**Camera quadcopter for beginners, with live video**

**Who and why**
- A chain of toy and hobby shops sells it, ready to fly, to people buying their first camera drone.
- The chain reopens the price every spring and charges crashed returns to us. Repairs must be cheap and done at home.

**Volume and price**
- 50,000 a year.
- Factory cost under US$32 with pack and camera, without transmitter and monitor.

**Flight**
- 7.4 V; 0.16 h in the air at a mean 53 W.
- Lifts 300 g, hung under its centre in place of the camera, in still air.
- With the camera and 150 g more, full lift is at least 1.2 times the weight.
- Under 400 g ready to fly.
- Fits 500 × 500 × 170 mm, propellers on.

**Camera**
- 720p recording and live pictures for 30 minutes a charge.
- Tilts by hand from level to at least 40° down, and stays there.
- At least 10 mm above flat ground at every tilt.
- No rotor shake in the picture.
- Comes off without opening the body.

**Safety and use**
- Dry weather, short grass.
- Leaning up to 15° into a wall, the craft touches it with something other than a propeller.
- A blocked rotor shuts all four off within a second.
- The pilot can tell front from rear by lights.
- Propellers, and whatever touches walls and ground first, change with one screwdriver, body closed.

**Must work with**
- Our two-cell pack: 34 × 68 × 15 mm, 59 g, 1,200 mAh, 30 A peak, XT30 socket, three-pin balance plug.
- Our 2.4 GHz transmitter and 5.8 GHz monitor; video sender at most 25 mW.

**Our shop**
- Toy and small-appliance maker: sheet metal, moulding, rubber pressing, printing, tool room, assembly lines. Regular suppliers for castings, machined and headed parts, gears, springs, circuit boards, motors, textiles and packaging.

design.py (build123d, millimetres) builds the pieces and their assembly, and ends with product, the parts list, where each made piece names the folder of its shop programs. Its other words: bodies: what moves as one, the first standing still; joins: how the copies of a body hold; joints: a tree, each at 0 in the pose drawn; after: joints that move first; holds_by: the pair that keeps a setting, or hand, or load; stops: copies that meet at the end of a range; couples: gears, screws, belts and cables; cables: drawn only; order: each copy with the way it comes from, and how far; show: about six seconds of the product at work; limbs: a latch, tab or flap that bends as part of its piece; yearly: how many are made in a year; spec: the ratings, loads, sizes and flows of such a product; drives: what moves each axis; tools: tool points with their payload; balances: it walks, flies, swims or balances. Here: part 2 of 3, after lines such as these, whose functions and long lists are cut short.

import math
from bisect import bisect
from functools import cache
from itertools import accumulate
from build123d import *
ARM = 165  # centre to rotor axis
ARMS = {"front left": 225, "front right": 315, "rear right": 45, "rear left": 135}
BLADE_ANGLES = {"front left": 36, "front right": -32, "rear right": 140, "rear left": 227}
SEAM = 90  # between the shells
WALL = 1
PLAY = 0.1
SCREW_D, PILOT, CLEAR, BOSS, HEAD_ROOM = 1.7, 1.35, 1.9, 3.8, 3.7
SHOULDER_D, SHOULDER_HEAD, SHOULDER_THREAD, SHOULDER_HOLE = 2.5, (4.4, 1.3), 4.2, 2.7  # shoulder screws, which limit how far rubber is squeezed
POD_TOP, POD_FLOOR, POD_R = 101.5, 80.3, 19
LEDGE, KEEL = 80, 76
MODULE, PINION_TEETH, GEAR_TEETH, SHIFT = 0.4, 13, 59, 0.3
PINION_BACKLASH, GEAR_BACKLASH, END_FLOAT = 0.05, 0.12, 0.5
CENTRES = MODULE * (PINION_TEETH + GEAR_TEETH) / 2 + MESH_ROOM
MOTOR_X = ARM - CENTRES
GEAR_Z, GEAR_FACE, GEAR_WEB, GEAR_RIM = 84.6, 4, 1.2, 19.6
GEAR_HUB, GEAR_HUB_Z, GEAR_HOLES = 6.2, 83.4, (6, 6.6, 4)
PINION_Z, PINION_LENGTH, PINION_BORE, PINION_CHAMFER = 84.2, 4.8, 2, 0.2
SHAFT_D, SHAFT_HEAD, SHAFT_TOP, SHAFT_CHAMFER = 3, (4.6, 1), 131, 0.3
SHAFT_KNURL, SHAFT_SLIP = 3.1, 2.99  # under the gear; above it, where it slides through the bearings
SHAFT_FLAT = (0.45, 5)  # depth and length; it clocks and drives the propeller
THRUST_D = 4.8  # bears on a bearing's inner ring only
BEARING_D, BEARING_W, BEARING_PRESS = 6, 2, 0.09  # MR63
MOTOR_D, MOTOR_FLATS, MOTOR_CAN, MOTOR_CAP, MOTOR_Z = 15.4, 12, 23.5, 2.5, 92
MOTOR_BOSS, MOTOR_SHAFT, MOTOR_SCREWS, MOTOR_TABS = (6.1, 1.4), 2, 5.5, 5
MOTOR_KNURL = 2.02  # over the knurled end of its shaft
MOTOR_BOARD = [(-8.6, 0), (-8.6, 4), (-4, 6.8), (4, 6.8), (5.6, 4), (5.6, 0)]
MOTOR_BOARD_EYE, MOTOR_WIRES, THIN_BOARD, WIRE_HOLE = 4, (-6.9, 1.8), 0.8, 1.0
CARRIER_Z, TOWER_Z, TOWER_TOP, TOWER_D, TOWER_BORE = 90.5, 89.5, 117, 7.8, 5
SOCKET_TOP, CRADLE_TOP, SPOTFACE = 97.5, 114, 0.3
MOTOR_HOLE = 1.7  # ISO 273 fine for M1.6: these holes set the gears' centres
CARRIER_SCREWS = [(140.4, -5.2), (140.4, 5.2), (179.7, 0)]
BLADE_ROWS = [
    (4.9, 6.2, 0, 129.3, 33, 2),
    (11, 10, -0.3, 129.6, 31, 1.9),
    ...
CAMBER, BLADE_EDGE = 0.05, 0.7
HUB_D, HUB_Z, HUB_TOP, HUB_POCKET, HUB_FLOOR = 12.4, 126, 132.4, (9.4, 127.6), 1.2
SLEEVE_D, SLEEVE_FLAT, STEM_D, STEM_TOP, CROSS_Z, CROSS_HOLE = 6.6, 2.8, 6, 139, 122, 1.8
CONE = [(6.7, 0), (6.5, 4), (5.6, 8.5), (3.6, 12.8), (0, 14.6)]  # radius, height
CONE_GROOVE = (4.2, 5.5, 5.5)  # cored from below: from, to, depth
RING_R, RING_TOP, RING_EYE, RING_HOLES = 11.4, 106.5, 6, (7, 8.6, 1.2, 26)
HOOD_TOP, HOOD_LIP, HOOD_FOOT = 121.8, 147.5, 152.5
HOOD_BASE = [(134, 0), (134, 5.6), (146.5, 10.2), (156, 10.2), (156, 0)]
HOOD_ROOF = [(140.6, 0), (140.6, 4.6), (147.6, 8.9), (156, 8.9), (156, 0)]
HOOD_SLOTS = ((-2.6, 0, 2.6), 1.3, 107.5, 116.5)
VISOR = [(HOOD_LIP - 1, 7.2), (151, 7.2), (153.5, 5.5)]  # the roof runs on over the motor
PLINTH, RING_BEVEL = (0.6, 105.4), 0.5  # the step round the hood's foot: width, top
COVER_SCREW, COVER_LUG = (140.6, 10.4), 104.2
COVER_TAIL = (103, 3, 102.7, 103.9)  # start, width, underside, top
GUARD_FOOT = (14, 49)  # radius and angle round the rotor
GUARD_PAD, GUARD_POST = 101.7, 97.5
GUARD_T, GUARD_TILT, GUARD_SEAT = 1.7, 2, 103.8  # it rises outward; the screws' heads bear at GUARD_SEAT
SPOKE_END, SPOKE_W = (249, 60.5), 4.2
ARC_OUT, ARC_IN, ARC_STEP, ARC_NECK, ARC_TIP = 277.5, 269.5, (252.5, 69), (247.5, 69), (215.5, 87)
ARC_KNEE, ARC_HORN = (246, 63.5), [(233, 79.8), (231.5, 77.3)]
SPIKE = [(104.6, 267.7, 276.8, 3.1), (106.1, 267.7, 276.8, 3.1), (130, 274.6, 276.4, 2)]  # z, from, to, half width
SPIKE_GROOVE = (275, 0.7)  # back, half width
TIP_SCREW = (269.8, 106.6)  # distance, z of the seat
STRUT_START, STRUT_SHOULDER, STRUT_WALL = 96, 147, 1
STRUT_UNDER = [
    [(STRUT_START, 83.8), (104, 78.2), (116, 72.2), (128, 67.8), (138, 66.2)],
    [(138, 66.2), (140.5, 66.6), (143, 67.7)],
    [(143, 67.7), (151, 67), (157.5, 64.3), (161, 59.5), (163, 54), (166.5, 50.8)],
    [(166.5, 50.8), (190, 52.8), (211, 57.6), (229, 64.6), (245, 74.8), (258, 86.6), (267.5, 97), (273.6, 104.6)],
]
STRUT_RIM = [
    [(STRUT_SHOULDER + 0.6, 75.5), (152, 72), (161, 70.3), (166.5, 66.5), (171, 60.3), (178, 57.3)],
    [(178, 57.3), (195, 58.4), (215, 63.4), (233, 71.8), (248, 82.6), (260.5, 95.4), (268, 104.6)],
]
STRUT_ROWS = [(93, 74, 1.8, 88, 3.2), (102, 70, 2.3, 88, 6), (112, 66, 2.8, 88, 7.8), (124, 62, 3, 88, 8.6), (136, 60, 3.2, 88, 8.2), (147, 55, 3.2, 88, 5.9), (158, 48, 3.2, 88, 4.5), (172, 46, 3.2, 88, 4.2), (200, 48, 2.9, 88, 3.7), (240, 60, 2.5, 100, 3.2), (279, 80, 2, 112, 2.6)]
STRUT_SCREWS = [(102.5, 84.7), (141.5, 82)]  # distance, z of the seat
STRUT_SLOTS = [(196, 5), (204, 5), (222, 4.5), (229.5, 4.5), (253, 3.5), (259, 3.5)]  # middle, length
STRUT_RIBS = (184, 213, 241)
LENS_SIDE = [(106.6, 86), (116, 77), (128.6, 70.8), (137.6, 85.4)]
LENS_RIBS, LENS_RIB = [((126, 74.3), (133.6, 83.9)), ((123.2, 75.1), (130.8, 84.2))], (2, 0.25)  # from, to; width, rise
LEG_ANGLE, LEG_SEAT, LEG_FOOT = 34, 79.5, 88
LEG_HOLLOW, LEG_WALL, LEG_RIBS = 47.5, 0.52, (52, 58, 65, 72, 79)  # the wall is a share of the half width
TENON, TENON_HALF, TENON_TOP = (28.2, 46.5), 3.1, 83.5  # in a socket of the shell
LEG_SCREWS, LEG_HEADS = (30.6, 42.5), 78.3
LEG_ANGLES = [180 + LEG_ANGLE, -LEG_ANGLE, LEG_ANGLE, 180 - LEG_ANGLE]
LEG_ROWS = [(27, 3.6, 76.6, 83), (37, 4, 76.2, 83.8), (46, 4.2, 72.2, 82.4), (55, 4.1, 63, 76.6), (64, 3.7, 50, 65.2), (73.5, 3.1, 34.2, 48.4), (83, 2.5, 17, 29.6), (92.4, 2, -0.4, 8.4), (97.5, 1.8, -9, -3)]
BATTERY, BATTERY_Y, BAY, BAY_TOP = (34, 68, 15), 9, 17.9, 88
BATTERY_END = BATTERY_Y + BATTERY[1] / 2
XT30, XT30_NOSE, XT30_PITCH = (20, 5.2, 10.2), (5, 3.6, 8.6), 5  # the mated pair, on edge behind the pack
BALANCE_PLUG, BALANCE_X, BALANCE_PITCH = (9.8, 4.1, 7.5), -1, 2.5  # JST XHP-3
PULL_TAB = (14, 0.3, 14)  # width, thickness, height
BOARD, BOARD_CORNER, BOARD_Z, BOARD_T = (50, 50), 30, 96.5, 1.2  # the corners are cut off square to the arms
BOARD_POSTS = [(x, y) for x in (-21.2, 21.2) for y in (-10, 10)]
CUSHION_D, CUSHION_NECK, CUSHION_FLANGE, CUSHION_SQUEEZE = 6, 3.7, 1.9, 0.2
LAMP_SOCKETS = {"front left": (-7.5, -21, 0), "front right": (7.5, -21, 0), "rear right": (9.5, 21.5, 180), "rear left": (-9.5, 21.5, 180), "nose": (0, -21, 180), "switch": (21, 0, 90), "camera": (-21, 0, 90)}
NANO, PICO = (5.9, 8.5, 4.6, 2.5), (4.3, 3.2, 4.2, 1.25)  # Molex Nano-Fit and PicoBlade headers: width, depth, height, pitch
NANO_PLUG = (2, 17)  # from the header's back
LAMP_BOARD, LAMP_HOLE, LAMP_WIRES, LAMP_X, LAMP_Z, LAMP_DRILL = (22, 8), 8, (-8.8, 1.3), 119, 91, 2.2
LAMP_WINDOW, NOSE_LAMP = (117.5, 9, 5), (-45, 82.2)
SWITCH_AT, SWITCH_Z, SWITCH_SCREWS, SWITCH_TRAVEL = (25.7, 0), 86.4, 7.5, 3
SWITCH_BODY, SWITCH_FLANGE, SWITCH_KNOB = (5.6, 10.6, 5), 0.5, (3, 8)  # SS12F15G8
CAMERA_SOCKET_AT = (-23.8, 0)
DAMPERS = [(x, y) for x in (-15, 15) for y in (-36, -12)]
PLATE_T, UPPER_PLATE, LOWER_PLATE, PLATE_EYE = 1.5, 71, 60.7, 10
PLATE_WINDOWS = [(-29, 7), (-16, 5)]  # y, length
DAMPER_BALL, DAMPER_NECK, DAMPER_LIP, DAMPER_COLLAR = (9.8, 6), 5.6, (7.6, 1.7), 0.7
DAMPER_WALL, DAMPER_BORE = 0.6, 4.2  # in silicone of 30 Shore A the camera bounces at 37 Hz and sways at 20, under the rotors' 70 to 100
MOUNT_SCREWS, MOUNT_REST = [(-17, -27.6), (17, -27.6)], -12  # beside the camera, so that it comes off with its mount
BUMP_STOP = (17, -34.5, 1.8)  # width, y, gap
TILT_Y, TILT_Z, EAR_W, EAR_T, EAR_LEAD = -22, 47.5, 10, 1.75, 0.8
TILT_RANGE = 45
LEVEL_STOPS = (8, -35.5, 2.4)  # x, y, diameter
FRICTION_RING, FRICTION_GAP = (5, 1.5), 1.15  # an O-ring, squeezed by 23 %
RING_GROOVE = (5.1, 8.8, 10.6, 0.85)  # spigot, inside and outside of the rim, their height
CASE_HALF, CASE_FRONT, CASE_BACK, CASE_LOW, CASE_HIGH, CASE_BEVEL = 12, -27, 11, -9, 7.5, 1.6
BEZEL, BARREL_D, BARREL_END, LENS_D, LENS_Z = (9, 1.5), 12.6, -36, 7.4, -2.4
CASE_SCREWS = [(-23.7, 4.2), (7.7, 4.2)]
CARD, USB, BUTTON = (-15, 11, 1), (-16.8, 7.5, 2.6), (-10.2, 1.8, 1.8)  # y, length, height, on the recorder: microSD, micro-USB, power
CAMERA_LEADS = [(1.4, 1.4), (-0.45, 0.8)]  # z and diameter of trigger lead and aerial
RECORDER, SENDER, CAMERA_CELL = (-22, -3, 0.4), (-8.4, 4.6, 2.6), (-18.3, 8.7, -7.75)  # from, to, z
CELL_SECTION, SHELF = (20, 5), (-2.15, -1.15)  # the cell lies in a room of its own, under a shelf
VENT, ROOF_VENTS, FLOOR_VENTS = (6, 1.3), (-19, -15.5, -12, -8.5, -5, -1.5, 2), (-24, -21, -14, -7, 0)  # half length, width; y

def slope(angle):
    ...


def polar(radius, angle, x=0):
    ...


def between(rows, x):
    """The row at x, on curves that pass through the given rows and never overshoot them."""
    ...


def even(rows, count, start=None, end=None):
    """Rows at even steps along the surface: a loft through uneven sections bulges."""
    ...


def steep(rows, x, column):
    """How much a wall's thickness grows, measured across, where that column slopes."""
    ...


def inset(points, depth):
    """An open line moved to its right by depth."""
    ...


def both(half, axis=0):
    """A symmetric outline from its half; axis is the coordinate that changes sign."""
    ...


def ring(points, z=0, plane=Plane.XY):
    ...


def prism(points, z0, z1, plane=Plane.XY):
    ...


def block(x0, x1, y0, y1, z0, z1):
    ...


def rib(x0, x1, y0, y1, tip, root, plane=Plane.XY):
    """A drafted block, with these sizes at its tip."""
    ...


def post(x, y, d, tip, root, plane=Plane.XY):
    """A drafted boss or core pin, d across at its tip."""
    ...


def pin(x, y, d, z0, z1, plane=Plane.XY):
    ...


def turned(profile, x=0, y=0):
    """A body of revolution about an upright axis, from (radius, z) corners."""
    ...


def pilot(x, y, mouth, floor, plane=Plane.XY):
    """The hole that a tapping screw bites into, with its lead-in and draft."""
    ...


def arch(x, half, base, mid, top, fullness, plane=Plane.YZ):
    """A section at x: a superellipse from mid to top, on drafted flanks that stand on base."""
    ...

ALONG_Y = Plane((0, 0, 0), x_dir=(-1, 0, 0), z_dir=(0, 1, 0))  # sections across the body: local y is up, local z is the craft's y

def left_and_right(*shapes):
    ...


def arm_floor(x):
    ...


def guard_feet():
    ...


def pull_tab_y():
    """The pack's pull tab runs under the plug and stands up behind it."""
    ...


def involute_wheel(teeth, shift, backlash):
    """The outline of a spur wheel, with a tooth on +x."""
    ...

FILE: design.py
def make_main_gear():
    low, high, recess = GEAR_HUB_Z - GEAR_Z, TOWER_Z - GEAR_Z, (GEAR_FACE - GEAR_WEB) / 2
    with BuildPart() as gear:
        extrude(involute_wheel(GEAR_TEETH, -SHIFT, GEAR_BACKLASH), GEAR_FACE, dir=(0, 0, 1))
        add([post(0, 0, GEAR_RIM, recess, -1), post(0, 0, GEAR_RIM, GEAR_FACE - recess, GEAR_FACE + 1)], mode=Mode.SUBTRACT)
        with PolarLocations(GEAR_HOLES[1], GEAR_HOLES[0]):
            Hole(GEAR_HOLES[2] / 2)
        hub = GEAR_HUB / 2
        add(turned([(0, low), (hub - 0.05, low), (hub, GEAR_FACE / 2), (hub - 0.06, high - 0.5), (THRUST_D / 2, high - 0.5), (THRUST_D / 2, high), (0, high)]))
        bore = SHAFT_D / 2
        add(turned([(0, low), (bore + 0.3, low), (bore, low + 0.3), (bore, high), (0, high)]), mode=Mode.SUBTRACT)
    return gear.part


def make_rotor_shaft():
    """Stands on the underside of its head."""
    with BuildPart() as shaft:
        with BuildSketch(Plane.XZ):
            Polygon(*shaft_profile(), align=None)
        revolve(axis=Axis.Z)
        with Locations((0, 0, CROSS_Z - GEAR_HUB_Z)):
            Cylinder(0.8, 2 * SHAFT_D, rotation=(90, 0, 0), mode=Mode.SUBTRACT)  # tapped M1.6
        top = SHAFT_TOP - GEAR_HUB_Z
        add(block(SHAFT_SLIP / 2 - SHAFT_FLAT[0], SHAFT_D, -SHAFT_D, SHAFT_D, top - SHAFT_FLAT[1], top), mode=Mode.SUBTRACT)
    return shaft.part


def knurl_end():
    return TOWER_Z - 0.3 - GEAR_HUB_Z


def shaft_profile(ground=True):
    r, slip, top, (head, thick) = SHAFT_KNURL / 2, SHAFT_SLIP / 2, SHAFT_TOP - GEAR_HUB_Z, SHAFT_HEAD
    shank = [(r, knurl_end()), (slip, knurl_end()), (slip, top - SHAFT_CHAMFER)] if ground else [(r, top - SHAFT_CHAMFER - (r - slip))]
    return [(0, -thick), (head / 2 - 0.25, -thick), (head / 2, 0.25 - thick), (head / 2, 0), (r + 0.2, 0), (r, 0.2), *shank, (slip - SHAFT_CHAMFER, top), (0, top)]


def can_section(z, grow=0, x=0):
    """The flat-sided section of the motor, grown all round."""
    r, flat = MOTOR_D / 2 + grow, MOTOR_FLATS / 2 + grow
    y = math.sqrt(r * r - flat * flat)
    sides = [Edge.make_line((x + s * flat, -y, z), (x + s * flat, y, z)) for s in (-1, 1)]
    return Wire(sides + [Edge.make_three_point_arc((x - flat, s * y, z), (x, s * r, z), (x + flat, s * y, z)) for s in (-1, 1)])


def make_carrier():
    """Holds the motor and both bearings at the gears' centre distance. The tower has no collar at its top, so that it draws"""
    flat = MOTOR_X + MOTOR_FLATS / 2
    with BuildPart() as carrier:
        with BuildSketch(Plane.XY.offset(CARRIER_Z)):
            add(Face(can_section(0, 1.2, MOTOR_X)))
            with Locations((ARM, 0)):
                Circle(TOWER_D / 2 + 1.2)
            with Locations((ARM - CENTRES / 2, 0)):
                Rectangle(CENTRES, TOWER_D)
            for x, y in CARRIER_SCREWS[:2]:
                add(Face(ring([(x, y - 2), (MOTOR_X - 3, y - 2), (MOTOR_X - 3, y + 2), (x, y + 2)])))
            for x, y in [CARRIER_SCREWS[2], *guard_feet()]:
                with Locations(((ARM + x) / 2, y / 2)):
                    Rectangle(math.hypot(x - ARM, y), 3.4, rotation=math.degrees(math.atan2(y, x - ARM)))
            with Locations(*CARRIER_SCREWS, *guard_feet()):
                Circle(2.1)
        extrude(amount=MOTOR_Z - CARRIER_Z)
        # Motor socket, cradle and web, tower, posts for the guard's screws
        add(Solid.make_loft([can_section(MOTOR_Z, 1.2, MOTOR_X), can_section(SOCKET_TOP, 1.1, MOTOR_X)], ruled=True))
        cradle = [[(flat + 0.2, -5.4), (flat + 1.7, -5.4), (flat + 1.7, 5.4), (flat + 0.2, 5.4)], [(flat + 0.5, -2.6), (flat + 1.45, -2.6), (flat + 1.45, 2.6), (flat + 0.5, 2.6)]]
        add(Solid.make_loft([ring(cradle[0], MOTOR_Z - 0.5), ring(cradle[1], CRADLE_TOP)], ruled=True))
        add(rib(flat + 1.1, ARM - 3, -0.5, 0.5, CRADLE_TOP - 0.5, MOTOR_Z - 0.5))
        add([post(ARM, 0, TOWER_D, TOWER_TOP, MOTOR_Z - 0.5), pin(ARM, 0, TOWER_D + 0.4, TOWER_Z, MOTOR_Z - 0.5)])
        add([post(x, y, BOSS - 0.3, GUARD_POST, MOTOR_Z - 0.5) for x, y in guard_feet()])
        # Webs brace the tower against a knock
        for x, y in guard_feet():
            add(rib(TOWER_D / 2 - 0.5, GUARD_FOOT[0] - 1, -0.55, 0.55, GUARD_POST - 0.5, MOTOR_Z - 0.5).rotate(Axis.Z, math.copysign(GUARD_FOOT[1], y)).translate((ARM, 0, 0)))
        toe = CARRIER_SCREWS[2][0] - HEAD_ROOM / 2
        gusset = prism([(ARM, MOTOR_Z - 0.5), (toe, MOTOR_Z - 0.5), (toe, MOTOR_Z + 1), (ARM, SOCKET_TOP + 2)], -1, 1, Plane.XZ)
        add(gusset & rib(ARM + 1, toe + 1, -0.55, 0.55, SOCKET_TOP + 2, MOTOR_Z - 0.5))
        # Seats for the 050 motor and two MR63 bearings
        add(Solid.make_loft([can_section(MOTOR_Z, 0.05, MOTOR_X), can_section(SOCKET_TOP + 0.5, 0.15, MOTOR_X)], ruled=True), mode=Mode.SUBTRACT)
        seat, bore, middle = (BEARING_D - BEARING_PRESS) / 2, TOWER_BORE / 2, (TOWER_Z + TOWER_TOP) / 2
        low, high = TOWER_Z + BEARING_W, TOWER_TOP - BEARING_W
        add(turned([(0, TOWER_Z), (seat + 0.15, TOWER_Z), (seat, TOWER_Z + 0.3), (seat, low), (bore, low), (bore - 0.15, middle), (bore, high), (seat, high), (seat, TOWER_TOP - 0.3), (seat + 0.15, TOWER_TOP), (0, TOWER_TOP)], ARM), mode=Mode.SUBTRACT)
        holes = [pin(MOTOR_X, 0, MOTOR_BOSS[0] + 3 * PLAY, TOWER_Z, SOCKET_TOP), *(pin(MOTOR_X, s * MOTOR_SCREWS, MOTOR_HOLE, TOWER_Z, SOCKET_TOP) for s in (-1, 1))]
        holes += [pin(x, y, CLEAR, TOWER_Z, SOCKET_TOP) for x, y in CARRIER_SCREWS] + [pilot(x, y, GUARD_POST, CARRIER_Z - 0.5) for x, y in guard_feet()]
        holes += [pin(MOTOR_X, s * MOTOR_SCREWS, 3.4, TOWER_Z, CARRIER_Z + SPOTFACE) for s in (-1, 1)]
        add(holes, mode=Mode.SUBTRACT)
    return carrier.part


def camber_line(row, hand):
    """Trailing edge, middle and leading edge of a blade section, as (y, z) above the hub's underside."""
    _, chord, sweep, z, pitch, _ = row
    dy, dz = polar(chord / 2, pitch)
    return [(hand * (sweep + k * dy), z - HUB_Z + k * dz + (CAMBER * chord if k == 0 else 0) - CAMBER * chord / 2) for k in (-1, 0, 1)]


def blade(hand):
    sections = []
    for row in even(BLADE_ROWS, 22):
        line = camber_line(row, hand)
        upper, lower = ([(row[0], y, z + side * t / 2) for (y, z), t in zip(line, (BLADE_EDGE, row[5], BLADE_EDGE))] for side in (1, -1))
        # Fingers can reach the edges, so each is rounded to a half circle
        trailing, leading = ((row[0], y + hand * k * BLADE_EDGE / 2, z) for (y, z), k in zip(line[::2], (-1, 1)))
        sections.append(Wire([Edge.make_three_point_arc(*upper), Edge.make_three_point_arc(upper[2], leading, lower[2]), Edge.make_three_point_arc(*lower[::-1]), Edge.make_three_point_arc(lower[0], trailing, upper[0])]))
    return Solid.make_loft(sections)


def propeller(hand):
    """hand 1 turns anticlockwise, seen from above. The origin is under the hub."""
    foot, top, stem = TOWER_TOP + END_FLOAT - HUB_Z, HUB_TOP - HUB_Z, STEM_TOP - HUB_Z
    hub, sleeve, bore = HUB_D / 2, SLEEVE_D / 2, SHAFT_SLIP / 2 + 0.025
    with BuildPart() as prop:
        with BuildSketch(Plane.XZ):
            Polygon((0, foot), (THRUST_D / 2, foot), (THRUST_D / 2, foot + 0.5), (sleeve - 0.12, foot + 0.5), (sleeve, 0), (hub - 0.06, 0), (hub, top / 2), (hub - 0.06, top), (0, top), align=None)
        revolve(axis=Axis.Z)
        add([blade(hand), blade(hand).rotate(Axis.Z, 180)])
        # The hub is cored out round a stem for the cone
        add(post(0, 0, HUB_POCKET[0] - 0.2, HUB_POCKET[1] - HUB_Z, top + 1), mode=Mode.SUBTRACT)
        add(turned([(0, 1), (STEM_D / 2 + 0.15, 1), (STEM_D / 2, stem - 0.5), (STEM_D / 2 - 0.4, stem), (0, stem)]))
        # The bore for the 3 mm shaft bottoms on its end and has its flat, so that the cross holes meet
        floor, flat, key = SHAFT_TOP - HUB_Z, bore - SHAFT_FLAT[0], SHAFT_TOP - SHAFT_FLAT[1] + 0.3 - HUB_Z
        seat = turned([(0, foot), (bore + 0.4, foot), (bore + 0.12, foot + 0.3), (bore, floor - 2), (bore, floor), (0, floor)])
        lands = prism([(bore + 0.3, foot + 0.2), (bore, foot + 0.8), (bore, floor), (bore + 0.3, floor)], -0.2, 0.2, Plane.XZ)  # centre the shaft in the drafted bore
        lands = [lands.rotate(Axis.Z, angle) for angle in (60, 180, 300)]
        add(seat.cut(*lands, prism([(bore + 0.2, key), (flat, key + 0.8), (flat, floor), (bore + 0.2, floor)], -3, 3, Plane.XZ)), mode=Mode.SUBTRACT)
        add(post(0, 0, SHAFT_D, floor + HUB_FLOOR, stem + 1), mode=Mode.SUBTRACT)
        # Seat and hole for the cross screw
        add(prism([(-SLEEVE_FLAT + 0.1, foot), (-SLEEVE_FLAT - 0.02, 0), (-hub, 0), (-hub, foot)], -4, 4, Plane.YZ), mode=Mode.SUBTRACT)
        add(pin(0, CROSS_Z - HUB_Z, CROSS_HOLE, -5, 5, Plane.XZ), mode=Mode.SUBTRACT)
    return prop.part


def make_propeller_ccw():
    return propeller(1)


def make_propeller_cw():
    return propeller(-1)


def make_cone():
    grip, depth, (near, far, deep) = 0.97 * STEM_D / 2, STEM_TOP - HUB_TOP + 0.4, CONE_GROOVE
    with BuildPart() as cone:
        with BuildSketch(Plane.XZ):
            with BuildLine():
                Spline(*CONE, tangents=((-0.03, 1), (-1, 0)))
                Polyline(CONE[-1], (0, depth + 4), (1.6, depth + 3.4), (grip, depth), (grip + 0.08, 0.5), (grip + 0.4, 0), (near, 0), (near + 0.1, deep), (far - 0.5, deep), (far, 0), CONE[0])
            make_face()
        revolve(axis=Axis.Z)
    return cone.part


def hood(depth=0):
    """The motor's hood, open toward the rotor, depth under the skin."""
    lean = lambda z: (z - POD_TOP) / (HOOD_TOP - POD_TOP)
    outline = lambda z: [(a[0] + (b[0] - a[0]) * lean(z), a[1] + (b[1] - a[1]) * lean(z)) for a, b in zip(HOOD_BASE, HOOD_ROOF)]
    shrunk = lambda z: both([*inset(outline(z)[:-1], 1.05 * depth), (HOOD_BASE[-1][0] + depth, 0)], 1)
    return Solid.make_loft([ring(shrunk(z), z) for z in (POD_TOP - depth, HOOD_TOP - depth)], ruled=True)


def hood_mouth(back=0):
    return prism([(HOOD_FOOT - back, RING_TOP), (HOOD_LIP - back - 0.3, HOOD_TOP + 1), (170, HOOD_TOP + 1), (170, RING_TOP)], -15, 15, Plane.XZ)


def cover_ring(depth=0):
    """The keyhole-shaped band round tower and motor."""
    r, half, start = RING_R - depth, HOOD_BASE[2][1] + 0.1 - depth, HOOD_BASE[2][0] + 1.5 - 1.5 * depth
    outline = lambda z, g: Wire([Edge.make_three_point_arc((x := ARM - math.sqrt((r - g) ** 2 - (half - g) ** 2), g - half, z), (ARM + r - g, 0, z), (x, half - g, z)), *Wire.make_polygon([(x, half - g, z), (start + g, half - g, z), (start + g, g - half, z), (x, g - half, z)], close=False).edges()])
    bevel, top = RING_BEVEL * (1 - depth / 2), RING_TOP - depth
    return Solid.make_loft([outline(POD_TOP - depth, 0), outline(top - bevel, 0.12), outline(top, 0.12 + bevel)], ruled=True)


def make_motor_cover():
    start, width, low, high = COVER_TAIL
    with BuildPart() as cover:
        add(hood() - hood_mouth())
        add(cover_ring())
        step, top = PLINTH
        plinth = lambda g: both(inset(HOOD_BASE[:3], -g), 1)
        add(Solid.make_loft([ring(plinth(step), POD_TOP), ring(plinth(step - 1), top)], ruled=True))
        add(prism([(start, -width / 2 + 0.4), (HOOD_BASE[0][0] + 1, -width / 2), (HOOD_BASE[0][0] + 1, width / 2), (start, width / 2 - 0.4)], low, high))
        with Locations(*((COVER_SCREW[0], side * COVER_SCREW[1], POD_TOP) for side in (-1, 1))):
            Cylinder(BOSS / 2 + 0.15, COVER_LUG - POD_TOP, align=(Align.CENTER, Align.CENTER, Align.MIN))
        add([block(COVER_SCREW[0] - 1.3, COVER_SCREW[0] + 2.6, side * 7, side * COVER_SCREW[1], POD_TOP, COVER_LUG) for side in (-1, 1)])
        add([hood(WALL), cover_ring(WALL)], mode=Mode.SUBTRACT)
        add(prism(both(VISOR, 1), HOOD_TOP - WALL, HOOD_TOP))
        # The top is open over motor and tower, and pierced round the tower
        with BuildSketch(Plane.XY.offset(POD_TOP)):
            with Locations((ARM, 0)):
                Circle(RING_EYE)
                with PolarLocations(RING_HOLES[1], RING_HOLES[0], -RING_HOLES[3] * (RING_HOLES[0] - 1) / 2, RING_HOLES[3] * RING_HOLES[0]):
                    Circle(RING_HOLES[2] / 2)
            Polygon(*both([(HOOD_FOOT + 0.5, 8.6), (ARM - 6, 8.6), (ARM - 2, RING_EYE - 1)], 1), align=None)
        extrude(amount=RING_TOP - POD_TOP + 1, mode=Mode.SUBTRACT)
        add([pin(COVER_SCREW[0], side * COVER_SCREW[1], CLEAR, POD_TOP - 1, COVER_LUG + 1) for side in (-1, 1)], mode=Mode.SUBTRACT)
        add(hood_slots(), mode=Mode.SUBTRACT)
    return cover.part


def hood_slots():
    places, width, low, high = HOOD_SLOTS
    return [block(HOOD_BASE[0][0], HOOD_ROOF[0][0] + 1, y - width / 2, y + width / 2, low, high) for y in places]


def guard_plane():
    """The guard's sloping underside, measured as on the arm."""
    return Plane((0, 0, GUARD_PAD + 0.2 - guard_feet()[0][0] * slope(GUARD_TILT)), x_dir=(1, 0, slope(GUARD_TILT)), z_dir=(-slope(GUARD_TILT), 0, 1))


def make_guard():
    flip = lambda p: (p[0], -p[1])
    with BuildPart() as guard:
        # The arc, with a thin horn at each end, and two spokes
        with BuildSketch(guard_plane()):
            with BuildLine():
                ThreePointArc(flip(ARC_STEP), (ARC_OUT, 0), ARC_STEP)
                ThreePointArc(flip(ARC_KNEE), (ARC_IN, 0), ARC_KNEE)
                for side in (tuple, flip):
                    inner_tip = (ARC_TIP[0] - 0.7, ARC_TIP[1] - 1.4)
                    Line(side(ARC_STEP), side(ARC_NECK))
                    ThreePointArc(side(ARC_NECK), side(ARC_HORN[0]), side(ARC_TIP))
                    Line(side(ARC_TIP), side(inner_tip))
                    ThreePointArc(side(inner_tip), side(ARC_HORN[1]), side(ARC_KNEE))
            make_face()
            for (x, y), side in zip(guard_feet(), (-1, 1)):
                dx, dy = SPOKE_END[0] - x, side * SPOKE_END[1] - y
                with Locations((x + dx / 2 + 0.5, y + dy / 2 + 0.3 * side)):
                    Rectangle(math.hypot(dx, dy), SPOKE_W, rotation=math.degrees(math.atan2(dy, dx)))
        extrude(amount=GUARD_T, dir=(0, 0, 1))
        # Level feet for the screws
        add([pin(x, y, SPOKE_W + 0.6, GUARD_PAD, GUARD_SEAT) for x, y in guard_feet()])
        add([pin(x, y, CLEAR, GUARD_PAD, GUARD_SEAT + 1) for x, y in guard_feet()], mode=Mode.SUBTRACT)
        # The spike is a channel, open toward the rotor; a screw in its foot holds the strut
        add(Solid.make_loft([ring([(x0, -half), (x1, -half), (x1, half), (x0, half)], z) for z, x0, x1, half in SPIKE], ruled=True))
        (x, seat), (back, half), top = TIP_SCREW, SPIKE_GROOVE, SPIKE[-1][0] + 1
        well = (HEAD_ROOM - 0.2) / 2
        add([rib(x - 4, x + well, -well, well, seat, top), rib(x, back - 0.3, -half, half, seat + 1, top), pin(x, 0, CLEAR, SPIKE[0][0] - 1, top)], mode=Mode.SUBTRACT)
    return guard.part


@cache
def strut_sides(depth=0):
    return Solid.make_loft([ring([(depth - low, z0), (low - depth, z0), (high - depth, z1), (depth - high, z1)], x, Plane.YZ) for x, z0, low, z1, high in even(STRUT_ROWS, 30)])


def side_view(*strokes, half=15):
    """A slab across the arm, from strokes in x and z: each is a spline, and straight lines join them."""
    at = lambda p: Vector(p[0], -half, p[1])
    edges = [Edge.make_spline([at(p) for p in s]) for s in strokes if len(s) > 1]
    edges += [Edge.make_line(at(a[-1]), at(b[0])) for a, b in zip(strokes, [*strokes[1:], strokes[0]]) if a[-1] != b[0]]
    return Solid.extrude(Face(Wire(edges)), (0, 2 * half, 0))


def strut_rim(drop=0):
    """The strut's upper edge: along the arm's floor, then down the neck and up the bow."""
    under_arm = [(x, arm_floor(x) - PLAY) for x in (STRUT_START + (STRUT_SHOULDER - STRUT_START) * k / 8 for k in range(9))]
    return [[(x, z - drop) for x, z in stroke] for stroke in [under_arm, *STRUT_RIM]]


def strut_channel(depth):
    """The room in the strut, open upward."""
    under = [[p for p in STRUT_UNDER[0] if p[0] > STRUT_START] + STRUT_UNDER[2][:3], STRUT_UNDER[3][:-1]]
    lamp, bow = (inset(stroke, -depth) for stroke in under)
    return side_view(lamp, [(STRUT_UNDER[2][3][0] + 1.2 * depth, STRUT_UNDER[2][3][1] + 2)], [(bow[0][0] + depth, bow[0][1]), *bow[1:]], [(bow[-1][0] + 0.3, 111)], [(lamp[0][0] - 0.6, 111)]) & strut_sides(depth)


def lens_notch(grow=0, drop=0):
    a, b, c, d = ((x, z - drop) for x, z in inset(LENS_SIDE, grow))
    return side_view([a, b, c], [d], [(d[0] + 0.2, SEAM - 2.3)], [(a[0] - 0.2, SEAM - 2.3)])


def make_strut():
    with BuildPart() as strut:
        add(side_view(*STRUT_UNDER, *(stroke[::-1] for stroke in strut_rim()[::-1])))
        add(strut_sides(), mode=Mode.INTERSECT)
        ribs = [rib(x - 0.45, x + 0.45, -6, 6, between(STRUT_RIM[1], x)[1] - 1, between(STRUT_UNDER[3], x)[1] - 2) for x in STRUT_RIBS]
        tubes = [post(x, 0, HEAD_ROOM + 2, seat, 60) for x, seat in STRUT_SCREWS]
        add(strut_channel(STRUT_WALL).cut(*ribs, *tubes), mode=Mode.SUBTRACT)
        add([lens_notch(), *(block(x - length / 2, x + length / 2, -1.1, 1.1, 40, 110) for x, length in STRUT_SLOTS)], mode=Mode.SUBTRACT)
        add([turned([(0, 60), (HEAD_ROOM / 2 + 0.2, 60), (HEAD_ROOM / 2 - 0.1, seat - 2), (CLEAR / 2, seat - 2), (CLEAR / 2, seat), (BOSS / 2 + 0.3, seat), (BOSS / 2 + 0.4, SEAM), (0, SEAM)], x) for x, seat in STRUT_SCREWS], mode=Mode.SUBTRACT)
        add(pilot(TIP_SCREW[0], 0, SPIKE[0][0], SPIKE[0][0] - 5.7), mode=Mode.SUBTRACT)
    return strut.part


def lens_ribs():
    """Two low ribs slant across each side; their flanks are flatter than the side's own lean, so that they draw."""
    width, rise = LENS_RIB

    def on_side(x, z, out):
        _, z0, low, z1, high = between(STRUT_ROWS, x)
        return x, low + (high - low) * (z - z0) / (z1 - z0) + 0.1 + out, z

    ribs = []
    for a, b in LENS_RIBS:
        a, b = Vector(a), Vector(b)
        across = (b - a).normalized().cross(Vector(0, 0, 1)) * (0.6 * width)
        section = lambda p: Wire.make_polygon([on_side(q.X, q.Y, out) for q, out in ((p - across, -0.2 * rise), (p, rise), (p + across, -0.2 * rise))])
        ribs.append(Solid.make_loft([section(a + (b - a) * k / 3) for k in range(4)]))
    return [*ribs, *(shape.mirror(Plane.XZ) for shape in ribs)]


def make_arm_lens():
    """A tinted trough that lies in the strut's notch; a keel under it keeps it in line."""
    with BuildPart() as lens:
        add(lens_notch(-0.05) & strut_sides(-0.1))
        add(lens_notch(-0.05, 0.9) & strut_sides(STRUT_WALL + 0.15) & block(113, 127, -9, 9, 60, LEDGE))
        add(lens_ribs())
        add(lens_notch(-1.1) & strut_sides(0.92), mode=Mode.SUBTRACT)
        add(side_view(strut_rim()[0], [(STRUT_SHOULDER, 60)], [(STRUT_START, 60)]), mode=Mode.INTERSECT)
    return lens.part


@cache
def leg_body(share=0):
    """The leg's skin or, with a share of its half width left as wall, its hollow."""
    rows = even(LEG_ROWS, 18, *((LEG_HOLLOW - 2 * (LEG_WALL - share), LEG_FOOT + 2 * (LEG_WALL - share)) if share else ()))
    return Solid.make_loft([arch(x, half - (wall := share * half), rim - 2 * wall, rim - 2 * wall, back - wall * steep(LEG_ROWS, x, 3), 3.2) for x, half, rim, back in rows])


def leg_wells(grow=0):
    """The wells for the screws' heads, and the slot that cores out the tenon between them.."""
    wells = [post(x, 0, HEAD_ROOM - 0.2 + 2 * grow, LEG_HEADS + grow, LEG_SEAT - 9) for x in LEG_SCREWS]
    return [*wells, rib(LEG_SCREWS[0] + 3 - grow, LEG_SCREWS[1] - 3 + grow, -1.5 - grow, 1.5 + grow, TENON_TOP - 1.6 + grow, LEG_SEAT - 9)]


def make_leg():
    """A claw, hollow and ribbed underneath, on a tenon that carries its full depth into the shell; drawn along +x from the craft's centre."""
    with BuildPart() as leg:
        add(leg_body())
        add(block(0, 110, -10, 10, 0, LEG_SEAT), mode=Mode.INTERSECT)
        add(rib(*TENON, -TENON_HALF, TENON_HALF, TENON_TOP, LEG_SEAT - 0.5))
        chamfer(leg.faces().sort_by(Axis.Z)[-1].edges(), 0.4)
        ribs = [rib(x - 0.55, x + 0.55, -6, 6, between(LEG_ROWS, x)[2] - 8, between(LEG_ROWS, x)[3] + 4) for x in LEG_RIBS]
        add((leg_body(LEG_WALL) & block(0, 110, -10, 10, 0, LEG_SEAT - 3)).cut(*ribs), mode=Mode.SUBTRACT)
        add(leg_wells(), mode=Mode.SUBTRACT)
        add([pin(x, 0, CLEAR, LEG_HEADS - 1, TENON_TOP + 1) for x in LEG_SCREWS], mode=Mode.SUBTRACT)
    return leg.part


def damper_plate(z):
    """The plan that both mount plates share: four eyes on a web."""
    (x, front), (_, back) = DAMPERS[2:]
    with BuildPart() as plate:
        with BuildSketch(Plane.XY.offset(z)):
            with Locations((0, (front + back) / 2)):
                Rectangle(2 * x + 0.2, back - front + 3)
            with Locations(*DAMPERS):
                Circle(PLATE_EYE / 2)
                Circle(DAMPER_NECK / 2, mode=Mode.SUBTRACT)
            for y, length in PLATE_WINDOWS:
                with Locations((0, y)):
                    RectangleRounded(17, length, 2, mode=Mode.SUBTRACT)
        extrude(amount=PLATE_T)
    return plate.part


def make_upper_plate():
    base = damper_plate(UPPER_PLATE)
    with BuildPart() as plate:
        add(base)
        add([post(x, y, HEAD_ROOM + 2, KEEL, UPPER_PLATE) for x, y in MOUNT_SCREWS])
        add(rib(-6, 6, MOUNT_REST - 0.5, MOUNT_REST + 0.5, KEEL, UPPER_PLATE + 1))
        # A bump stop keeps the dampers from being crushed
        width, front, gap = BUMP_STOP
        add(rib(-width / 2, width / 2, front, front + 1, LOWER_PLATE + PLATE_T + gap, UPPER_PLATE + 0.5))
        add([post(x, y, HEAD_ROOM, KEEL - 1.6, UPPER_PLATE - 1) for x, y in MOUNT_SCREWS], mode=Mode.SUBTRACT)
        add([pin(x, y, CLEAR, UPPER_PLATE, KEEL + 1) for x, y in MOUNT_SCREWS], mode=Mode.SUBTRACT)
    return plate.part


def make_lower_plate():
    base, inner = damper_plate(LOWER_PLATE), CASE_HALF + FRICTION_GAP
    with BuildPart() as plate:
        add(base)
        # Two ears carry the camera
        with BuildSketch(Plane.YZ):
            with BuildLine():
                Polyline((TILT_Y - EAR_W / 2, TILT_Z), (TILT_Y - EAR_W / 2 - 0.3, LOWER_PLATE + 0.5), (TILT_Y + EAR_W / 2 + 0.3, LOWER_PLATE + 0.5), (TILT_Y + EAR_W / 2, TILT_Z))
                ThreePointArc((TILT_Y + EAR_W / 2, TILT_Z), (TILT_Y, TILT_Z - EAR_W / 2), (TILT_Y - EAR_W / 2, TILT_Z))
            make_face()
            with Locations((TILT_Y, TILT_Z)):
                Circle(SHOULDER_HOLE / 2, mode=Mode.SUBTRACT)
        slab = extrude(amount=2 * CASE_HALF, dir=(1, 0, 0), mode=Mode.PRIVATE)
        # Each has a lead-in for the friction ring
        r = EAR_W / 2
        lead = turned([(r - EAR_LEAD - 0.2, inner - 0.15), (r + 0.2, inner + 0.75), (r + 0.2, inner - 0.15)]).moved(Pos(0, TILT_Y, TILT_Z) * Rot(0, 90, 0)) & block(0, 30, -60, 0, 0, TILT_Z)
        add(left_and_right((slab & rib(inner + 0.07, inner + EAR_T - 0.09, -60, 0, TILT_Z - r, LOWER_PLATE + 1)) - lead))
        # Two studs stop the tilt when it is level, a rib when it is fully down
        x, y, d = LEVEL_STOPS
        down = CASE_HIGH / math.cos(math.radians(TILT_RANGE)) + 1.4 * slope(TILT_RANGE)
        add([*left_and_right(post(x, y, d, TILT_Z + CASE_HIGH - 0.15, LOWER_PLATE + 0.5)), rib(-3, 3, TILT_Y + 0.3, TILT_Y + 1.4, TILT_Z + down, LOWER_PLATE + 0.5)])
    return plate.part


def damper_profile():
    """Waist, collar, neck and lip, from the ball upward and back down the bore; and the radius of the hollow in the ball."""
    gap, (across, high) = (UPPER_PLATE - LOWER_PLATE - PLATE_T) / 2, DAMPER_BALL
    neck, lip, bore, top = DAMPER_NECK / 2, DAMPER_LIP[0] / 2, DAMPER_BORE / 2, gap + PLATE_T + DAMPER_LIP[1]
    bulge = across / 2 - neck
    radius = (high ** 2 / 4 + bulge ** 2) / (2 * bulge)
    mouth = math.sqrt((radius - DAMPER_WALL) ** 2 - (bore - across / 2 + radius) ** 2)
    collar = [(neck, high / 2), (neck, gap - DAMPER_COLLAR), (lip, gap - DAMPER_COLLAR), (lip, gap), (neck, gap)]
    return [*collar, (neck, gap + PLATE_T), (lip, gap + PLATE_T), (lip, gap + PLATE_T + 0.6), (neck, top), (bore, top), (bore, mouth)], across / 2 - DAMPER_WALL


def make_damper():
    """A thin hollow ball between two buttons."""
    end, hollow = damper_profile()
    with BuildPart() as damper:
        with BuildSketch(Plane.XZ):
            with BuildLine():
                Polyline(*end)
                Polyline(*((r, -z) for r, z in end))
                for (r, z), middle in ((end[0], DAMPER_BALL[0] / 2), (end[-1], hollow)):
                    ThreePointArc((r, z), (middle, 0), (r, -z))
            make_face()
        revolve(axis=Axis.Z)
    return damper.part


def case_outline(depth):
    """The camera from the side, as (y, z) from its tilt axis."""
    y0, y1, z0, z1, c = CASE_FRONT + depth, CASE_BACK - depth, CASE_LOW + depth, CASE_HIGH - depth, 1
    return [(y0 + c, z0), (y1 - c, z0), (y1, z0 + c), (y1, z1 - c), (y1 - c, z1), (y0 + c, z1), (y0, z1 - c), (y0, z0 + c)]


def case_body(depth=0):
    steps = [(-depth, depth), (CASE_HALF - CASE_BEVEL - 0.4 * depth, depth + 0.2), (CASE_HALF - depth, 0.4 * depth + CASE_BEVEL)]
    return Solid.make_loft([ring(case_outline(inward), x, Plane.YZ) for x, inward in steps], ruled=True)


def case_vents(grow=0):
    """Slots in roof and floor, open to the seam.."""
    long, wide = VENT
    slots = [(y, CASE_HIGH - WALL - 0.5, CASE_HIGH + 0.5) for y in ROOF_VENTS] + [(y, CASE_LOW - 0.5, CASE_LOW + WALL + 0.5) for y in FLOOR_VENTS]
    return [rib(y - wide / 2 - grow, y + wide / 2 + grow, z0, z1, long + grow, -1, Plane.YZ) for y, z0, z1 in slots]

def case_half():
    """The half on +x: shell, bezel, half the lens barrel, pivot boss, the cell's shelf and the rails for the recorder."""
    inside = CASE_HALF - WALL / 2
    with BuildPart() as half:
        add(case_body())
        bezel = lambda g: [(CASE_FRONT - BEZEL[1] + g, CASE_LOW + 1.4 + g), (CASE_FRONT + 0.6, CASE_LOW + 1.4 + g), (CASE_FRONT + 0.6, CASE_HIGH - 1.4 - g), (CASE_FRONT - BEZEL[1] + g, CASE_HIGH - 1.4 - g)]
        add(Solid.make_loft([ring(bezel(0), 0, Plane.YZ), ring(bezel(0.2), BEZEL[0], Plane.YZ)], ruled=True))
        barrel = [(0, CASE_FRONT + 0.5), (BARREL_D / 2, CASE_FRONT + 0.5), (BARREL_D / 2 - 0.1, BARREL_END + 0.9), (BARREL_D / 2 - 0.8, BARREL_END), (0, BARREL_END)]
        along = Location((0, 0, LENS_Z)) * ALONG_Y.location
        add(turned(barrel).moved(along))
        add(case_body(WALL), mode=Mode.SUBTRACT)
        lens = LENS_D / 2 + 0.05
        add(turned([(0, CASE_FRONT + 3), (BARREL_D / 2 - 1.3, CASE_FRONT + 3), (BARREL_D / 2 - 1.3, BARREL_END + 1.6), (lens, BARREL_END + 1.5), (lens, BARREL_END + 0.5), (lens + 0.5, BARREL_END - 0.1), (0, BARREL_END - 0.1)]).moved(along), mode=Mode.SUBTRACT)
        split(bisect_by=Plane.YZ, keep=Keep.TOP)
        add(post(0, 0, 4.2, CASE_HALF - 5.8, inside, Plane.YZ))
        # Screw bosses, each tied to the roof and its end wall
        for y, z in CASE_SCREWS:
            corner = rib(y - math.copysign(BOSS / 2 - 0.3, y), y + math.copysign(BOSS, y), z, CASE_HIGH, 0, CASE_HALF - 1, Plane.YZ)
            add([post(y, z, BOSS, 0, CASE_HALF - 1, Plane.YZ) & case_body(0.3), corner & case_body(0.4)])
        # The shelf keeps the boards' heat off the cell, a stop holds the cell's front end, and the recorder lies between two rails
        start, under, over = CAMERA_CELL[0] - 0.3, RECORDER[2] - 0.05, RECORDER[2] + THIN_BOARD + 0.05
        add(rib(start - 1.2, CASE_BACK, *SHELF, 0, inside, Plane.YZ) & case_body(0.5))
        rails = [(start - 1.1, start, CASE_LOW, SHELF[0] + 0.3), (start - 1.1, -1, SHELF[1] - 0.3, under), (BUTTON[0] + 1.8, -1, over, over + 1.1)]
        add([block(CASE_HALF - 3.4, inside, *rail) & case_body(0.5) for rail in rails])
        add(case_vents(), mode=Mode.SUBTRACT)
        # The friction ring sits on a spigot, inside a rim
        spigot, rim, outside, high = RING_GROOVE
        foot, top, eye = CASE_HALF - 0.3, CASE_HALF + high, SHOULDER_D / 2 + 0.05
        collars = [[(eye, foot), (eye, top), (spigot / 2 - 0.2, top), (spigot / 2, top - 0.2), (spigot / 2, foot)], [(rim / 2, foot), (rim / 2, top), (outside / 2, top), (outside / 2, foot)]]
        add([turned(collar).moved(Plane.YZ.location) for collar in collars])
        add(pilot(0, 0, CASE_HALF, CASE_HALF - 4.8, Plane.YZ), mode=Mode.SUBTRACT)
        # The shut halves grip the trigger lead and the aerial in two notches
        add([pin(0, z, d, CASE_BACK - 2, CASE_BACK + 1, ALONG_Y) for z, d in CAMERA_LEADS], mode=Mode.SUBTRACT)
    return half.part


def port(size, x0, x1, play=0):
    """A card, socket or button on the recorder or, with play, its window."""
    (y, long, high), z = size, RECORDER[2] + THIN_BOARD + 0.2
    return block(x0, x1, y - long / 2 - play, y + long / 2 + play, z - play, z + high + play)


def make_camera_case_right():
    half = case_half()
    with BuildPart() as case:
        add(half)
        add([post(y, z, HEAD_ROOM + 1.7, tip, CASE_HALF - 1.4, Plane.YZ) for y, z in CASE_SCREWS for tip in (CASE_HALF - 2.8, CASE_HALF)])
        add([post(y, z, CLEAR, -0.1, CASE_HALF, Plane.YZ) for y, z in CASE_SCREWS], mode=Mode.SUBTRACT)
        add([post(y, z, HEAD_ROOM - 0.3, CASE_HALF - 1.7, CASE_HALF + 1, Plane.YZ) for y, z in CASE_SCREWS], mode=Mode.SUBTRACT)
        add([port(size, CASE_HALF - 2, CASE_HALF + 1, 0.25) for size in (USB, BUTTON)], mode=Mode.SUBTRACT)
    return case.part


def make_camera_case_left():
    half = case_half()
    with BuildPart() as case:
        add(half)
        add([pilot(y, z, 0, 8, Plane.YZ) for y, z in CASE_SCREWS], mode=Mode.SUBTRACT)
        add(port(CARD, CASE_HALF - 2, CASE_HALF + 1, 0.3), mode=Mode.SUBTRACT)
        mirror(about=Plane.YZ, mode=Mode.REPLACE)
    return case.part


def make_board_cushion():
    """A grommet, with a flange on each face of the board."""
    bore, neck, outside, face = SHOULDER_D / 2, CUSHION_NECK / 2, CUSHION_D / 2, BOARD_T / 2
    half = [(neck, face), (outside, face), (outside, face + 0.9), (SHOULDER_HEAD[0] / 2, face + CUSHION_FLANGE), (bore, face + CUSHION_FLANGE)]
    with BuildPart() as cushion:
        with BuildSketch(Plane.XZ):
            Polygon(*both(half, 1), align=None)
        revolve(axis=Axis.Z)
    return cushion.part


def make_flight_board():
    with BuildPart() as board:
        with BuildSketch():
            Rectangle(*BOARD)
            Rectangle(2 * BOARD_CORNER, 2 * BOARD_CORNER, rotation=45, mode=Mode.INTERSECT)
            with Locations(*BOARD_POSTS):
                Circle(CUSHION_NECK / 2, mode=Mode.SUBTRACT)
        extrude(amount=BOARD_T)
    return board.part


def make_lamp_board():
    with BuildPart() as board:
        with BuildSketch():
            RectangleRounded(*LAMP_BOARD, 1)
            with Locations((LAMP_HOLE, 0)):
                Circle(LAMP_DRILL / 2, mode=Mode.SUBTRACT)
        extrude(amount=THIN_BOARD)
    return board.part


def make_motor_board():
    with BuildPart() as board:
        with BuildSketch():
            Polygon(*both(MOTOR_BOARD, 1)[::-1], align=None)
            Circle(MOTOR_BOARD_EYE / 2, mode=Mode.SUBTRACT)
            with Locations((0, MOTOR_TABS), (0, -MOTOR_TABS)):
                Circle(WIRE_HOLE / 2, mode=Mode.SUBTRACT)
        extrude(amount=THIN_BOARD)
    return board.part


# Bought parts, to their catalogue sizes
@cache
def pan_screw(d, length, tapping=True):
    """A cross-recessed pan head screw: a tapping one, or ISO 7045."""
    head, high, point = (0.95 * d, 0.83 * d, (0.1 * d, 0.8 * d)) if tapping else (d, 0.81 * d, (0.38 * d, 0.12 * d))
    with BuildPart() as screw:
        with BuildSketch(Plane.XZ):
            Polygon((0, -length), (point[0], -length), (d / 2, point[1] - length), (d / 2, 0), (head, 0), (head, 0.55 * high), (0.68 * head, high), (0, high), align=None)
        revolve(axis=Axis.Z)
        with BuildSketch(Plane.XY.offset(high)):
            Rectangle(d, 0.25 * d)
            Rectangle(0.25 * d, d)
        extrude(amount=-0.6 * high, mode=Mode.SUBTRACT)
    return screw.part


def make_shoulder_screw(long):
    """A tapping screw that seats on its shoulder; the origin is under the head."""
    d, (head, high) = SHOULDER_D, SHOULDER_HEAD
    with BuildPart() as screw:
        add(pan_screw(SCREW_D, long + SHOULDER_THREAD))
        add(turned([(0, -long), (d / 2, -long), (d / 2, 0), (head / 2, 0), (head / 2, 0.4 * high), (0, 0.4 * high)]))
    return screw.part


def make_motor():
    """The can of an 050 motor, standing on its front face with the shaft downward."""
    with BuildPart() as can:
        extrude(Face(can_section(0)), MOTOR_CAN, dir=(0, 0, 1))
        add(pin(0, 0, MOTOR_BOSS[0], -MOTOR_BOSS[1], 0))
        extrude(Face(can_section(2.2, -0.6)), MOTOR_CAN, dir=(0, 0, 1), mode=Mode.SUBTRACT)
        add([pin(0, 0, MOTOR_SHAFT + 0.06, -2, 3), *(pin(0, side * MOTOR_SCREWS, 1.6, 0, 3) for side in (-1, 1))], mode=Mode.SUBTRACT)
        add(pin(1.6, MOTOR_CAN - 4.2, 2.6, -9, 9, Plane.XZ), mode=Mode.SUBTRACT)  # vents over the brushes
    return can.part


def make_motor_cap():
    top = MOTOR_CAN + MOTOR_CAP
    with BuildPart() as cap:
        extrude(Face(can_section(MOTOR_CAN)), MOTOR_CAP, dir=(0, 0, 1))
        add([pin(0, 0, 3.6, top, top + 1.2), *(pin(0, side * MOTOR_TABS, WIRE_HOLE - 0.1, top, top + 1.4) for side in (-1, 1))])
        add(pin(0, 0, MOTOR_SHAFT + 0.06, MOTOR_CAN, top + 0.4), mode=Mode.SUBTRACT)
    return cap.part


def make_armature():
    r, knurl, end = MOTOR_SHAFT / 2, MOTOR_KNURL / 2, PINION_Z - MOTOR_Z
    with BuildPart() as armature:
        add(turned([(0, end), (r - 0.2, end), (knurl, end + 0.2), (knurl, end + PINION_LENGTH), (r, end + PINION_LENGTH), (r, 2.25), (2, 2.25), (2, 4), (4.2, 4), (4.2, 17), (2, 17), (2, MOTOR_CAN - 0.05), (r, MOTOR_CAN - 0.05), (r, MOTOR_CAN + MOTOR_CAP), (0, MOTOR_CAN + MOTOR_CAP)]))
    return armature.part


def raceway(gap=0):
    """Where the balls run in the inner ring, from the top down."""
    return [(2 + gap, BEARING_W / 2 + 0.35), (1.8 + gap, BEARING_W / 2 + 0.15), (1.8 + gap, BEARING_W / 2 - 0.15), (2 + gap, BEARING_W / 2 - 0.35)]


def make_bearing_outer():
    """With its balls and shields as one ring"""
    r = BEARING_D / 2
    with BuildPart() as outer:
        add(turned([(r, 0), (r, BEARING_W), (r - 0.45, BEARING_W), (r - 0.45, BEARING_W - 0.2), (2.03, BEARING_W - 0.2), *raceway(0.03), (2.03, 0.2), (r - 0.45, 0.2), (r - 0.45, 0)]))
    return outer.part


def make_bearing_inner():
    with BuildPart() as inner:
        add(turned([(SHAFT_D / 2, 0), (SHAFT_D / 2, BEARING_W), (2, BEARING_W), *raceway(), (2, 0)]))
    return inner.part


def make_battery():
    """Two pouch cells in a sleeve, with a tab to pull them out by."""
    wide, thick, high = PULL_TAB
    back = pull_tab_y() - BATTERY_Y
    with BuildPart() as pack:
        Box(*BATTERY, align=(Align.CENTER, Align.CENTER, Align.MIN))
        fillet(pack.edges().filter_by(Axis.Y), 2)
        add([block(-wide / 2, wide / 2, 0, back + thick, 0, thick), block(-wide / 2, wide / 2, back, back + thick, 0, high)])
    return pack.part


def xt30(section, start, end):
    """A length of the plug along x; two bevelled corners polarise it."""
    _, wide, high = section
    half = [(wide / 2, -high / 2), (wide / 2, high / 2 - wide / 4), (wide / 4, high / 2)]
    return prism(both(half), start, end, Plane.YZ)


def make_battery_socket():
    """The pack's half of the pair, whose nose goes into the plug."""
    with BuildPart() as socket:
        add([xt30(XT30, XT30_NOSE[0] / 2, XT30[0] / 2), xt30(XT30_NOSE, -XT30_NOSE[0] / 2, XT30_NOSE[0] / 2)])
    return socket.part


def make_battery_plug():
    with BuildPart() as plug:
        add(xt30(XT30, -XT30[0] / 2, XT30_NOSE[0] / 2))
        add(xt30([size - 0.02 for size in XT30_NOSE], -XT30_NOSE[0] / 2, XT30_NOSE[0] / 2), mode=Mode.SUBTRACT)
    return plug.part


def make_balance_plug():
    with BuildPart() as plug:
        Box(*BALANCE_PLUG, align=(Align.CENTER, Align.CENTER, Align.MIN))
        with GridLocations(BALANCE_PITCH, 0, 3, 1):
            Box(0.8, 0.8, 5, align=(Align.CENTER, Align.CENTER, Align.MIN), mode=Mode.SUBTRACT)
    return plug.part


def make_motor_socket():
    """Side entry, opening to +x, with a ramp for the plug's latch."""
    wide, deep, high, _ = NANO
    with BuildPart() as socket:
        add([block(0, deep, -wide / 2, wide / 2, 0, high), prism([(deep - 2.6, high), (deep - 2.6, high + 0.7), (deep - 0.6, high)], -0.8, 0.8, Plane.XZ)])
        add(block(NANO_PLUG[0], deep, 0.6 - wide / 2, wide / 2 - 0.6, 0.7, high - 0.7), mode=Mode.SUBTRACT)
    return socket.part


def make_motor_plug():
    (wide, deep, high, _), (nose, end) = NANO, NANO_PLUG
    with BuildPart() as plug:
        add([block(nose, deep + 0.1, 0.59 - wide / 2, wide / 2 - 0.59, 0.69, high - 0.69), block(deep + 0.1, end, -wide / 2, wide / 2, 0.3, high - 0.3)])
        add([block(deep + 1, deep + 2, -1.3, 1.3, high - 0.3, high + 1), block(deep - 3.6, end - 3, -1.3, 1.3, high + 0.8, high + 1.6)])  # the latch, without its hook
    return plug.part


def make_small_socket():
    """Top entry."""
    wide, deep, high, _ = PICO
    with BuildPart() as socket:
        add(block(-wide / 2, wide / 2, -deep / 2, deep / 2, 0, high))
        add([block(0.5 - wide / 2, wide / 2 - 0.5, 0.5 - deep / 2, deep / 2 - 0.5, 1.2, high), block(-0.5, 0.5, 0, deep, 2, high)], mode=Mode.SUBTRACT)
    return socket.part


def make_small_plug():
    wide, deep, high, _ = PICO
    with BuildPart() as plug:
        x, y = wide / 2 - 0.49, deep / 2 - 0.49
        add([block(-x, x, -y, y, 1.2, high + 1), block(-0.4, 0.4, 0, deep / 2, 2.2, high + 1)])
        add(block(-wide / 2, wide / 2, -deep / 2, deep / 2, high + 0.2, high + 1.2))
    return plug.part


def make_power_switch():
    """Stands on its flange, knob downward."""
    (wide, long, high), knob = SWITCH_BODY, SWITCH_KNOB[0] / 2
    with BuildPart() as switch:
        with BuildSketch():
            SlotOverall(2 * SWITCH_SCREWS + 4.5, wide, rotation=90)
            with Locations((0, -SWITCH_SCREWS), (0, SWITCH_SCREWS)):
                Circle(1.1, mode=Mode.SUBTRACT)
        extrude(amount=SWITCH_FLANGE)
        add(block(-wide / 2, wide / 2, -long / 2, long / 2, 0, high))
        add([block(-2.3, 2.3, -3 - SWITCH_TRAVEL / 2, 3 + SWITCH_TRAVEL / 2, SWITCH_FLANGE, 3.5), block(-knob - 0.1, knob + 0.1, -knob - 0.2 - SWITCH_TRAVEL / 2, knob + 0.2 + SWITCH_TRAVEL / 2, 0, 1)], mode=Mode.SUBTRACT)
    return switch.part


def make_switch_knob():
    half, long = SWITCH_KNOB[0] / 2, SWITCH_KNOB[1]
    with BuildPart() as knob:
        add([block(-2.25, 2.25, -3, 3, SWITCH_FLANGE + 0.05, 3.45), block(-half, half, -half, half, -long, 1)])
    return knob.part


def make_camera_module():
    """Recorder with its card, charging socket and power button; sensor board and lens holder."""
    start, end, z = RECORDER
    with BuildPart() as module:
        add([block(1.4 - CASE_HALF, CASE_HALF - 1.4, start, end, z, z + THIN_BOARD), block(-6, 6, start + 3, end - 3, z - 1.3, z)])
        add([block(2 - CASE_HALF, 4, start + 1, start + 13.2, z, z + 2.5), block(6, CASE_HALF - 2, start + 1, start + 13, z, z + 2)])
        add([port(CARD, -CASE_HALF - 0.4, 0), port(USB, 6, CASE_HALF - 0.3), port(BUTTON, 7, CASE_HALF + 0.5)])
        add([block(-6, 6, start - 1, start, LENS_Z - 4.6, LENS_Z + 4.6), pin(0, LENS_Z, LENS_D + 1.6, start - 7, start - 1, ALONG_Y)])
    return module.part


def make_camera_lens():
    with BuildPart() as lens:
        with BuildSketch(Plane.XZ):
            with BuildLine():
                Polyline((0, RECORDER[0] - 7), (LENS_D / 2, RECORDER[0] - 7), (LENS_D / 2, BARREL_END + 0.6), (2.6, BARREL_END + 0.6), (2.3, BARREL_END + 1))
                ThreePointArc((2.3, BARREL_END + 1), (1.2, BARREL_END + 0.5), (0, BARREL_END + 0.3))
                Line((0, BARREL_END + 0.3), (0, RECORDER[0] - 7))
            make_face()
        revolve(axis=Axis.Z)
    return lens.part


def make_video_sender():
    """Stands on two pin headers on the recorder's tail."""
    start, end, z = SENDER
    with BuildPart() as sender:
        add([block(-7, 7, start, end, z, z + THIN_BOARD), block(-6.4, 6.4, start + 0.6, end - 0.6, z, z + 2.6)])
        add([block(-5, 5, y, y + 1.3, RECORDER[2] + THIN_BOARD, z) for y in (start + 0.3, RECORDER[1] - 1.6)])
    return sender.part


def make_camera_cell():
    """A 502025 pouch, 27 long with its protection board."""
    (start, end, z), (wide, thick) = CAMERA_CELL, CELL_SECTION
    with BuildPart() as cell:
        add(block(-wide / 2, wide / 2, start, end, z, z + thick))
        fillet(cell.edges().filter_by(Axis.Y), 1)
    return cell.part


def make_friction_ring():
    with BuildPart() as friction:
        Torus(sum(FRICTION_RING) / 2, FRICTION_RING[1] / 2)
    return friction.part


# Places
FLIP = Rot(180, 0, 0)
ON_ARM = [Rot(0, 0, angle) for angle in ARMS.values()]
ON_ROTOR = [arm * Pos(ARM, 0, 0) for arm in ON_ARM]
ON_BLADES = [rotor * Rot(0, 0, BLADE_ANGLES[name] - ARMS[name]) for name, rotor in zip(ARMS, ON_ROTOR)]
ON_MOTOR = [arm * Pos(MOTOR_X, 0, MOTOR_Z) for arm in ON_ARM]
ON_LEG = [Rot(0, 0, angle) for angle in LEG_ANGLES]
ON_LAMP = [arm * Pos(LAMP_X, 0, LAMP_Z + THIN_BOARD) * FLIP for arm in ON_ARM] + [Pos(0, *NOSE_LAMP) * Rot(0, 0, -90)]
BOARD_TOP = BOARD_Z + BOARD_T
ON_SOCKET = [Pos(x, y, BOARD_TOP) * Rot(0, 0, turn) for x, y, turn in LAMP_SOCKETS.values()]
ON_CAMERA = Pos(0, TILT_Y, TILT_Z)
ON_BELLY_SOCKET = Pos(*CAMERA_SOCKET_AT, LEDGE + PICO[2] - 2.4) * Rot(0, 0, 90) * FLIP
ON_XT30 = Pos(0, BATTERY_END + 0.2 + XT30[1] / 2, KEEL + WALL + PULL_TAB[1] + XT30[2] / 2)
ON_BALANCE = ON_XT30 * Pos(BALANCE_X, 0, XT30[2] / 2)
HANDS = (1, -1, 1, -1)  # 1 turns anticlockwise, seen from above
SCREW_LENGTHS = {"Shell screw": 8, "Carrier screw": 6, "Strut screw": 6, "Guard screw": 12, "Tip screw": 6, "Cover screw": 8, "Leg screw": 10, "Lamp screw": 5, "Switch screw": 5, "Canopy screw": 5, "Mount screw": 6, "Case screw": 16}
MOTOR_SCREW, CROSS_SCREW = (1.6, 3), (1.6, 5)


def at(place, *point):
    return tuple((place * Pos(*point)).position)


def copies(piece, *numbers):
    return [f"{piece}-{n}" for n in numbers]


def several(piece, count, first=1):
    return copies(piece, *range(first, first + count))


def wire(d, colour, points, first, last, bodies=None, held=None):
    """A lead through points, leaving and arriving along first and last; held gives its way at other points, by their number."""
    points = [Vector(p) for p in points]
    ways = [Vector(first), *((b - a).normalized() + (c - b).normalized() for a, b, c in zip(points, points[1:], points[2:])), Vector(last)]
    ways = [Vector((held or {}).get(k, way)) for k, way in enumerate(ways)]
    tidy = lambda v: [round(c, 2) for c in v]
    return {"d": d, "finish": f"{colour} plastic", "through": [[body, tidy(p), tidy(w.normalized())] for body, p, w in zip(bodies or ["frame"] * len(points), points, ways)]}
